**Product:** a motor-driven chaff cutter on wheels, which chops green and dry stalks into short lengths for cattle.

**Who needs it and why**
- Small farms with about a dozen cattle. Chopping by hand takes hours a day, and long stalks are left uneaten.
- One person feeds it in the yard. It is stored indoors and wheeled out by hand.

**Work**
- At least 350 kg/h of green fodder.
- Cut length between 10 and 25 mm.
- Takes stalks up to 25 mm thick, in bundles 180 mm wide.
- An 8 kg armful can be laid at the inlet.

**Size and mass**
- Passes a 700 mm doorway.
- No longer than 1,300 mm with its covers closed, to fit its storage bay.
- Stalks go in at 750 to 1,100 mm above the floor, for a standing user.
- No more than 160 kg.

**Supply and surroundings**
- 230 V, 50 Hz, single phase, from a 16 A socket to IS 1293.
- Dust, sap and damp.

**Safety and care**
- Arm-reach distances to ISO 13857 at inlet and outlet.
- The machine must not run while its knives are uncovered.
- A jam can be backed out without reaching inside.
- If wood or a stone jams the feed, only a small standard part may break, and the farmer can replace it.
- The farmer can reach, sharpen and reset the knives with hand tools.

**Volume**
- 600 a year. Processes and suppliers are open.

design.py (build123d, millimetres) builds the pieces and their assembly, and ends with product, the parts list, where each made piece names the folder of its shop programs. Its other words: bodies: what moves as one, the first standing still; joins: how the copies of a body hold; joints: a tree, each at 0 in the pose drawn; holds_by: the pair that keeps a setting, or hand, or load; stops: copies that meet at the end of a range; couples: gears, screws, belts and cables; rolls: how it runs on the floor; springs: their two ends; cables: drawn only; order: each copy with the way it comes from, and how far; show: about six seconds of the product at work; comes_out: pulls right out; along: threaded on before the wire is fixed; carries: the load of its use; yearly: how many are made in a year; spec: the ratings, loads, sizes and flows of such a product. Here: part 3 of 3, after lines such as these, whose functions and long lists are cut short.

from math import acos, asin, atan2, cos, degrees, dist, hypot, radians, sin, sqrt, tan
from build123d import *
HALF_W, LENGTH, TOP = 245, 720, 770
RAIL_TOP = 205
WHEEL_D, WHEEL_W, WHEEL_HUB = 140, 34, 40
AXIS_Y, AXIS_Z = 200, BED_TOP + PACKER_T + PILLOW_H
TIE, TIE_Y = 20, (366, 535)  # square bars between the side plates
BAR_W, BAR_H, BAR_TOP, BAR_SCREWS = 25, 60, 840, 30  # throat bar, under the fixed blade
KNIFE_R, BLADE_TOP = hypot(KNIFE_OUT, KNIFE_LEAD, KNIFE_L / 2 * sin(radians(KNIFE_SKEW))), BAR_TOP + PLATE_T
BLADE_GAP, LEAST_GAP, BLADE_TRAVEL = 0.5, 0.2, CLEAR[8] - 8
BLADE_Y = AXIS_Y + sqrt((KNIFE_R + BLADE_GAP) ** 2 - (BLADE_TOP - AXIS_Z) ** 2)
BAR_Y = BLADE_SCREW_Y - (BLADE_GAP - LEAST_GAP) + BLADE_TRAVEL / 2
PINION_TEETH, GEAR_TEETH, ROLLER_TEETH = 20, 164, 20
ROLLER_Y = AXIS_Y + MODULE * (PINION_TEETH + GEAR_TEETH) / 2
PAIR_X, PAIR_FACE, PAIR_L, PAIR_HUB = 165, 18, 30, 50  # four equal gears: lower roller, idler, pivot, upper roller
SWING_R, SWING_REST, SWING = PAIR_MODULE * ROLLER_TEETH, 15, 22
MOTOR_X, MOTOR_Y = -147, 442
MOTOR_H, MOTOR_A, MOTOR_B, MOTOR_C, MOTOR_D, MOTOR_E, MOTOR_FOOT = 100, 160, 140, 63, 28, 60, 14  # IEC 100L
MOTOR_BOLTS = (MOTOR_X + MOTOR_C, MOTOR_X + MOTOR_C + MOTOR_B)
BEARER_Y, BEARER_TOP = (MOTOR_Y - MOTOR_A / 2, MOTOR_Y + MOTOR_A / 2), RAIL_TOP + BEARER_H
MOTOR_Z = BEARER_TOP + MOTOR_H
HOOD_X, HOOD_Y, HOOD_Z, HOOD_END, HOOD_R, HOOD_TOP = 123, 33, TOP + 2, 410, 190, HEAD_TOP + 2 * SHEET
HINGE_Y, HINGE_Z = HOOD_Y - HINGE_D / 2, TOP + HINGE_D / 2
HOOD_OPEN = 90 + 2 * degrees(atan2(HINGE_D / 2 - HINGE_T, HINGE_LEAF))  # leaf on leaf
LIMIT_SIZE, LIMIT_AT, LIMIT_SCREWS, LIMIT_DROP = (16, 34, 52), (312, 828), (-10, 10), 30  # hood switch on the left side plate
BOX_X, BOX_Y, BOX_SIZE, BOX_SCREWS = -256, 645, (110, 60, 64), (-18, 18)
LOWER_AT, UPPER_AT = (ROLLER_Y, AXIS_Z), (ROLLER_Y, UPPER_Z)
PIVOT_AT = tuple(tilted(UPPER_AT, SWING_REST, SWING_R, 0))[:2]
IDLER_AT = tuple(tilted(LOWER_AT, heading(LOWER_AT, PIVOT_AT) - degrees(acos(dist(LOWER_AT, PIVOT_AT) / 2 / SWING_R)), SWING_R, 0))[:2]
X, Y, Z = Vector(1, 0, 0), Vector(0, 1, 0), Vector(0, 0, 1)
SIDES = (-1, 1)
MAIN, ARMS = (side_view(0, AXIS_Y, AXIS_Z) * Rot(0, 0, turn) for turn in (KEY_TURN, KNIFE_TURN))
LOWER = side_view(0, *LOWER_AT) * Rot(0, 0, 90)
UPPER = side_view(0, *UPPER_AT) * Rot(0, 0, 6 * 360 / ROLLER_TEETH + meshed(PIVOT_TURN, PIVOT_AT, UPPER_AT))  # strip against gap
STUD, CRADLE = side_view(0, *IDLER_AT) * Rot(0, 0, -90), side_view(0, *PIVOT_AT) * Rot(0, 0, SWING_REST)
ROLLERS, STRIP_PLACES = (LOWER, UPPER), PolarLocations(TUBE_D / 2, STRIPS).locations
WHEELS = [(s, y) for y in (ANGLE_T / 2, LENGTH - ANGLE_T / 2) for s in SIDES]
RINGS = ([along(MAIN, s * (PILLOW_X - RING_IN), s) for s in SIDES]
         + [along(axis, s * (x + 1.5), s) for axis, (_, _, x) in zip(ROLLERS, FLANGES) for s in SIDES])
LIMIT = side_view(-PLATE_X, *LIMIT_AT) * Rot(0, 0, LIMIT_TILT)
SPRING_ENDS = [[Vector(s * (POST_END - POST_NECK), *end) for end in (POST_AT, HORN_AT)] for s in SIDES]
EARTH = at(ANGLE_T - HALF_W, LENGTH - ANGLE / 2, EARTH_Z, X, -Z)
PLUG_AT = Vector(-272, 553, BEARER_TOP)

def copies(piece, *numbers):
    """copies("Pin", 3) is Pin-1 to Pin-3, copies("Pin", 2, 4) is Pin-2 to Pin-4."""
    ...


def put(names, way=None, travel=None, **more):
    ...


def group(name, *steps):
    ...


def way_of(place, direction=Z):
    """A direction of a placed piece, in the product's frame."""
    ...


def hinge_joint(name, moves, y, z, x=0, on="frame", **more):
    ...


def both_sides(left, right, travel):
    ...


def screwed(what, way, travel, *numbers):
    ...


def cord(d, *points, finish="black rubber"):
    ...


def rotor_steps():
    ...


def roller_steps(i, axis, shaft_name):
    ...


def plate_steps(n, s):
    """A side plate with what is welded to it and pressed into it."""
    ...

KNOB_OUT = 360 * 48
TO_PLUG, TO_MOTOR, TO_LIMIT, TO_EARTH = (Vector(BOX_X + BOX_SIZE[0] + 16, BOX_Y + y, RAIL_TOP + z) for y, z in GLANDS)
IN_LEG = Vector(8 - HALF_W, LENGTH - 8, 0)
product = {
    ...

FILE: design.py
    "joints": [  # the bearers also slide 53 further back to tighten the belt, and each knife 3 either way; both stand as clamped
        hinge_joint("motor", "motor", MOTOR_Y, MOTOR_Z, MOTOR_X),
        hinge_joint("rotor", "rotor", AXIS_Y, AXIS_Z),
        hinge_joint("lower roller", "lower roller", ROLLER_Y, AXIS_Z),
        hinge_joint("idler", "idler", *IDLER_AT, PAIR_X),
        hinge_joint("lift", "cradle", *PIVOT_AT, range=[-SWING, 0]),
        hinge_joint("pivot gear", "pivot gear", *PIVOT_AT, PAIR_X),
        hinge_joint("upper roller", "upper roller", *UPPER_AT, on="cradle"),
        hinge_joint("hood", "hood", HINGE_Y, HINGE_Z, range=[0, HOOD_OPEN], after={"knob": KNOB_OUT}, holds_by="hand"),
        {"name": "blade gap", "type": "slide", "on": "frame", "moves": "blade", "at": [0, BAR_Y, BAR_TOP], "axis": Y,
         "range": [LEAST_GAP - BLADE_GAP, LEAST_GAP - BLADE_GAP + BLADE_TRAVEL], "holds_by": ["Fixed blade-1", "Throat bar-1"]},
        {"name": "knob", "type": "screw", "on": "frame", "moves": "knob", "at": [0, TIE_Y[0], HOOD_TOP], "axis": Z, "pitch": 1.25,
         "range": [0, KNOB_OUT], "comes_out": True},
        hinge_joint("switch", "switch", BOX_Y, RAIL_TOP + BOX_SIZE[2] / 2, BOX_X, range=[-90, 90], holds_by=["Switch box-1", "Switch knob-1"]),
        *[hinge_joint(f"wheel {n}", f"wheel {n}", y, WHEEL_D / 2, s * (HALF_W + WHEEL_HUB / 2)) for n, (s, y) in enumerate(WHEELS, 1)],
    ],
    "stops": [{"joint": "hood", "at": 0, "between": ["Hood-1", "Roller cover-1"]},
              {"joint": "hood", "at": HOOD_OPEN, "between": ["Hinge flap-1", "Hinge-1"]},
              {"joint": "lift", "at": 0, "between": ["Swing arm-1", "Stop pin-1"]},
              {"joint": "lift", "at": -SWING, "between": ["Swing arm-1", "Stop pin-2"]},
              {"joint": "blade gap", "at": LEAST_GAP - BLADE_GAP, "between": ["Blade screw-2", "Throat bar-1"]}],
    "springs": [{"copy": f"Roller spring-{n}", "from": ["frame", a], "to": ["cradle", b]} for n, (a, b) in enumerate(SPRING_ENDS, 1)],
    "couples": [
        {"follows": "rotor", "drive": "motor", "between": ["Large pulley-1", "Motor pulley-1"], "belt": "Belt-1"},
        {"follows": "lower roller", "drive": "rotor", "ratio": -PINION_TEETH / GEAR_TEETH, "between": ["Feed gear-1", "Pinion-1"]},
        {"follows": "idler", "drive": "lower roller", "ratio": -1, "between": ["Roller gear-3", "Roller gear-1"]},
        {"follows": "pivot gear", "drive": "idler", "ratio": -1, "between": ["Roller gear-4", "Roller gear-3"]},
        {"follows": "upper roller", "drive": "pivot gear", "ratio": -1, "between": ["Roller gear-2", "Roller gear-4"]},  # and rolls round it when lifted
    ],
    "rolls": {"along": Y, "wheels": [[f"wheel {n}", f"Wheel-{n}"] for n in range(1, 5)]},

    "cables": [  # each is gripped by its gland; the motor's has five cores, so that its start winding can be reversed
        cord(8, (PLUG_AT + Vector(22, 0, 7), (1, 0.2, 0.3)), ((-185, 575, 270), (1, 0.2, 0)),
             (TO_PLUG + (30, -25, 20), (0.3, 1, -0.5)), (TO_PLUG, -X)),
        # The motor's cord and earth wire hang in a loop, so that the bearers can slide forward for a new belt
        cord(8, (TO_MOTOR, X), ((40, 635, 280), (1, 0, 0.5)), ((110, 595, 410), (0, -0.5, 1)), ((MOTOR_X + 200, MOTOR_Y + 58, MOTOR_Z + 118), -Y)),
        # The tongue forces the hood switch open as the hood lifts, which drops the no-volt coil; its cord is tied to the frame
        cord(6, ((LIMIT * Pos(0, 10 - LIMIT_SIZE[2], -LIMIT_SIZE[0] - 10)).position, -X), ((-172, 380, 786), Y), ((-174, 610, 784), Y),
             ((-195, 690, 752), (-1, 1, -0.2)), (IN_LEG + 700 * Z, -Z), (IN_LEG + 290 * Z, -Z), ((-200, 708, 216), X),
             (TO_LIMIT + (25, 28, -4), -Y), (TO_LIMIT, -X)),
        cord(3, (TO_EARTH, X), (TO_EARTH + (5, 30, -20), (-1, 0.5, -0.5)), ((-210, 696, 214), -X), ((EARTH * Pos(18, 0, 3)).position, Z),
             finish="green plastic"),  # earth wire to the frame
        cord(3, (TO_EARTH, X), ((60, 660, 235), X), ((90, 610, 245), (-1, -1, 0.3)), ((MOTOR_BOLTS[0] + MOTOR_B / 2, MOTOR_Y + 93, BEARER_TOP + 32), -Y),
             finish="green plastic"),  # earth wire to the motor's case
    ],
    "order": [
        put("Front top rail-1"), put("Front left leg-1", -Z, 60), put("Front right leg-1", -Z, 60), put("Front low rail-1", -Y, 60),
        put(["Left side rail-1", "Right side rail-1"], Y, 60), put(["Left bed rail-1", "Right bed rail-1"], Y, 60),
        put(["Rear left leg-1", "Rear right leg-1"], Y, 60), put("Rear top rail-1", Z, 60), put("Rear low rail-1", Y, 60),
        put(copies("Stub axle", 4), -Z, 40),
        *both_sides(["Wheel-1", "Wheel-3"], ["Wheel-2", "Wheel-4"], 70), put(copies("Split pin", 4), Z, 45),
        *rotor_steps(), *roller_steps(0, LOWER, "Lower shaft-1"), *roller_steps(1, UPPER, "Upper shaft-1"),
        *plate_steps(1, -1), *plate_steps(2, 1), group("stripper", put("Tie bar-1"), put("Stripper-1", Y, 20)),
        group("throat", put("Throat bar-1"), put("Baffle-1", -Y, 20),
              put("Fixed blade-1", Z, 20), put("Nut bar-1", Y, 40), put(copies("Blade screw", 3), Z, 90)),
        group("cradle", put("Pivot shaft-1"), put("@swing arm 1", -X, 30), put("Cross pin-1", way_of(CRADLE, Y), 50)),
        group("head", put("@plate 1"), put("@throat", X, 40), put("@stripper", X, 30), put("Tie bar-2", X, 30),
              *screwed("Throat", -X, 40, 2), *screwed("Tie", -X, 40, 2),
              put("@rotor", X, 140), put("@roller 1", X, 70), put("@roller 2", X, 70), put("@plate 2", X, 140),
              *screwed("Throat", X, 40, 3, 4), *screwed("Tie", X, 40, 3, 4),
              put("@cradle", -X, 340), put("@swing arm 2", X, 90), put("Cross pin-2", way_of(CRADLE, Y), 90),
              *[put([f"Flange bearing-{n}", f"Flange insert-{n}"], s * X, 130) for n, s in enumerate(SIDES * 2, 1)],
              *screwed("Flange", -X, 35, 4), *screwed("Flange", X, 35, 5, 8),
              *[put([f"Pillow block-{n}", f"Pillow insert-{n}"], s * X, 130) for n, s in enumerate(SIDES, 1)],
              put("Limit switch-1", -X, 30), *screwed("Limit", -X, 35, 2)),
        group("outlet", put("Front panel-1"), put(copies("Chute cheek", 2), Y, 30), put("Rotor shield-1", Z, 120), put("Chute floor-1", Y, 380)),
        put("@outlet", path=[-30 * Z, -400 * Y]), put("Deflector-1", -Y, 30), put(copies("Panel bolt", 16) + copies("Deflector bolt", 2), -Y, 30),
        *[put(copies("Panel nut", *numbers), path=[35 * Y, 100 * way]) for numbers, way in [((1, 5), -X), ((6, 10), X), ((11, 14), -Z), ((15, 18), Z)]],
        group("rear chute", put("Rear chute-1"), put("Roller shield-1", Z, 110)), put("@rear chute", -Z, 130),
        put(copies("Chute bolt", 4), X, 30), put(copies("Chute bolt", 5, 8), -X, 30), *both_sides(copies("Chute nut", 4), copies("Chute nut", 5, 8), 50),
        put("@head", Z, 330), put(copies("Pillow washer", 4), Z, 20), put(copies("Pillow bolt", 4), Z, 60),
        *[put(copies("Head screw", *numbers), path=[38 * Z, s * 90 * X]) for numbers, s in (((1, 2), -1), ((3, 4), 1))],
        put(copies("Pillow nut", 4) + copies("Head nut", 4), -Z, 30), *both_sides(["Roller spring-1"], ["Roller spring-2"], 40),
        *[put(f"Bearing set screw-{n}", way_of(place, X), 10) for n, place in enumerate(RINGS, 1)],
        group("trough", put("Feed trough-1"), put(copies("Trough nut", 2), X, 10), put(copies("Trough nut", 3, 4), -X, 10),
              put("Feed plate-1", -Y, 150), put("Trough cover-1", Z, 30)),
        put("@trough", Y, 200), *screwed("Trough", -X, 30, 2), *screwed("Trough", X, 30, 3, 4),
        *[step for n in (1, 2) for step in (group(f"idler {n}", put(f"Roller gear-{n + 2}"), put(f"Idler bush-{n}", X, 40)), put(f"@idler {n}", X, 50))],
        put(copies("Idler washer", 2), X, 20), put("Idler pin-1", Y, 45), put("Idler pin-2", way_of(CRADLE, Y), 45),
        *[step for n, axis in enumerate(ROLLERS, 1) for step in (
            put(f"Gear key-{n}", way_of(axis, X), 15), put(f"Roller gear-{n}", X, 90), put(f"Gear set screw-{n + 1}", way_of(axis, X), 20))],
        put(["Pinion key-1", "Pulley key-1"], way_of(MAIN, X), 15), put("Pinion-1", X, 60),
        put("Thrust washer-1", X, 50), put("Feed gear-1", X, 60), put("Shear bolt-1", Z, 75), put("Shear nut-1", -Z, 15), put("Circlip-1", X, 20),
        put("Large pulley-1", -X, 70), put(["Gear set screw-1", "Set screw-2"], way_of(MAIN, X), 20),
        put(copies("Bearer", 2), Z, 20), put(copies("Hook bolt", 4), -Z, 120), put(copies("Hook washer", 4), Z, 30), put(copies("Hook nut", 4), Z, 30),
        group("motor", put(["Motor-1", "Motor shaft-1"]), put("Motor key-1", Z, 15), put("Motor pulley-1", -X, 60), put("Set screw-3", Z, 20)),
        put("@motor", path=[40 * Z, 480 * X]), put(copies("Bearer washer", 4), -Z, 10), put(copies("Motor bolt", 4), -Z, 90),
        *[put(copies(piece, 2 * i + 1, 2 * i + 2), path=[20 * Z, s * 60 * Y]) for piece in ("Motor washer", "Motor nut") for i, s in enumerate(SIDES)],
        put("Belt-1", in_place="wound"),  # endless: it is slipped over the pulleys with the bearers slid forward
        put(["Switch box-1", "Switch knob-1"], Z, 20), *screwed("Switch", -Z, 20, 2),
        put("Earth bolt-1", -X, 25), *[put(f"Earth {piece}-1", path=[45 * X, 60 * Y]) for piece in ("washer", "lug", "nut")], put("Plug-1", Z, 30),
        put("Roller cover-1", Z, 30), *screwed("Cover", Z, 30, 1),
        group("hood", put("Hood-1"), put("Hood bar-1", -Z, 50), *both_sides(["Hood cheek-1"], ["Hood cheek-2"], 20),
              *[put([f"Hinge-{n}", f"Hinge flap-{n}"], -Y, 20) for n in (1, 2)], put(copies("Flap screw", 4), -Y, 40),
              put("Switch tongue-1", -X, 20), put(copies("Tongue screw", 2), -X, 20), put(copies("Tongue nut", 2), X, 20)),
        put("@hood", path=[22 * way_of(LIMIT, Y), 280 * Z]), put(copies("Hinge screw", 4), Z, 25), put("Star knob-1", Z, 30),
        *[step for n, s in enumerate(SIDES, 1) for step in (
            group(f"guard {n}", put(f"Guard rim-{n}"), put(f"Guard face-{n}", s * X, 20)), put(f"@guard {n}", s * X, 120))],
        *screwed("Guard", Z, 20, 8),
        *[put(copies("Guard nut", 2 * i + 1, 2 * i + 2), path=[-14 * Z, 25 * inward, 120 * outward])
          for i, (inward, outward) in enumerate([(Y, -X), (Y, X), (-Y, -X), (-Y, X)])],
        *both_sides("Side panel-1", "Side panel-2", 120), *screwed("Side", -X, 30, 4), *screwed("Side", X, 30, 5, 8),
    ],
    "show": [
        {"move": {"switch": 90}, "seconds": 0.4},
        {"move": {"motor": -1440, "lift": -SWING}, "seconds": 1, "steady": True},
        {"move": {"motor": -2880, "lift": 0}, "seconds": 1, "steady": True},
        {"move": {"switch": 0}, "seconds": 0.3},
        {"move": {"knob": KNOB_OUT}, "seconds": 0.6},
        {"move": {"hood": HOOD_OPEN}, "seconds": 1},
        {"move": {"motor": -4320}, "seconds": 2},
    ],
    "carries": [{"on": ["Feed trough-1"], "newtons": 100}],
    "spec": {
        "volts": 230, "watts": 1500, "grams": 146000,
        "loads": [{"joint": "rotor", "newton_metres": 30}, {"joint": "lower roller", "newton_metres": 60},
                  {"on": "Fixed blade-1", "newtons": 3000, "way": -Z, "at": [0, BLADE_Y + 5, BLADE_TOP]}],
    },
}
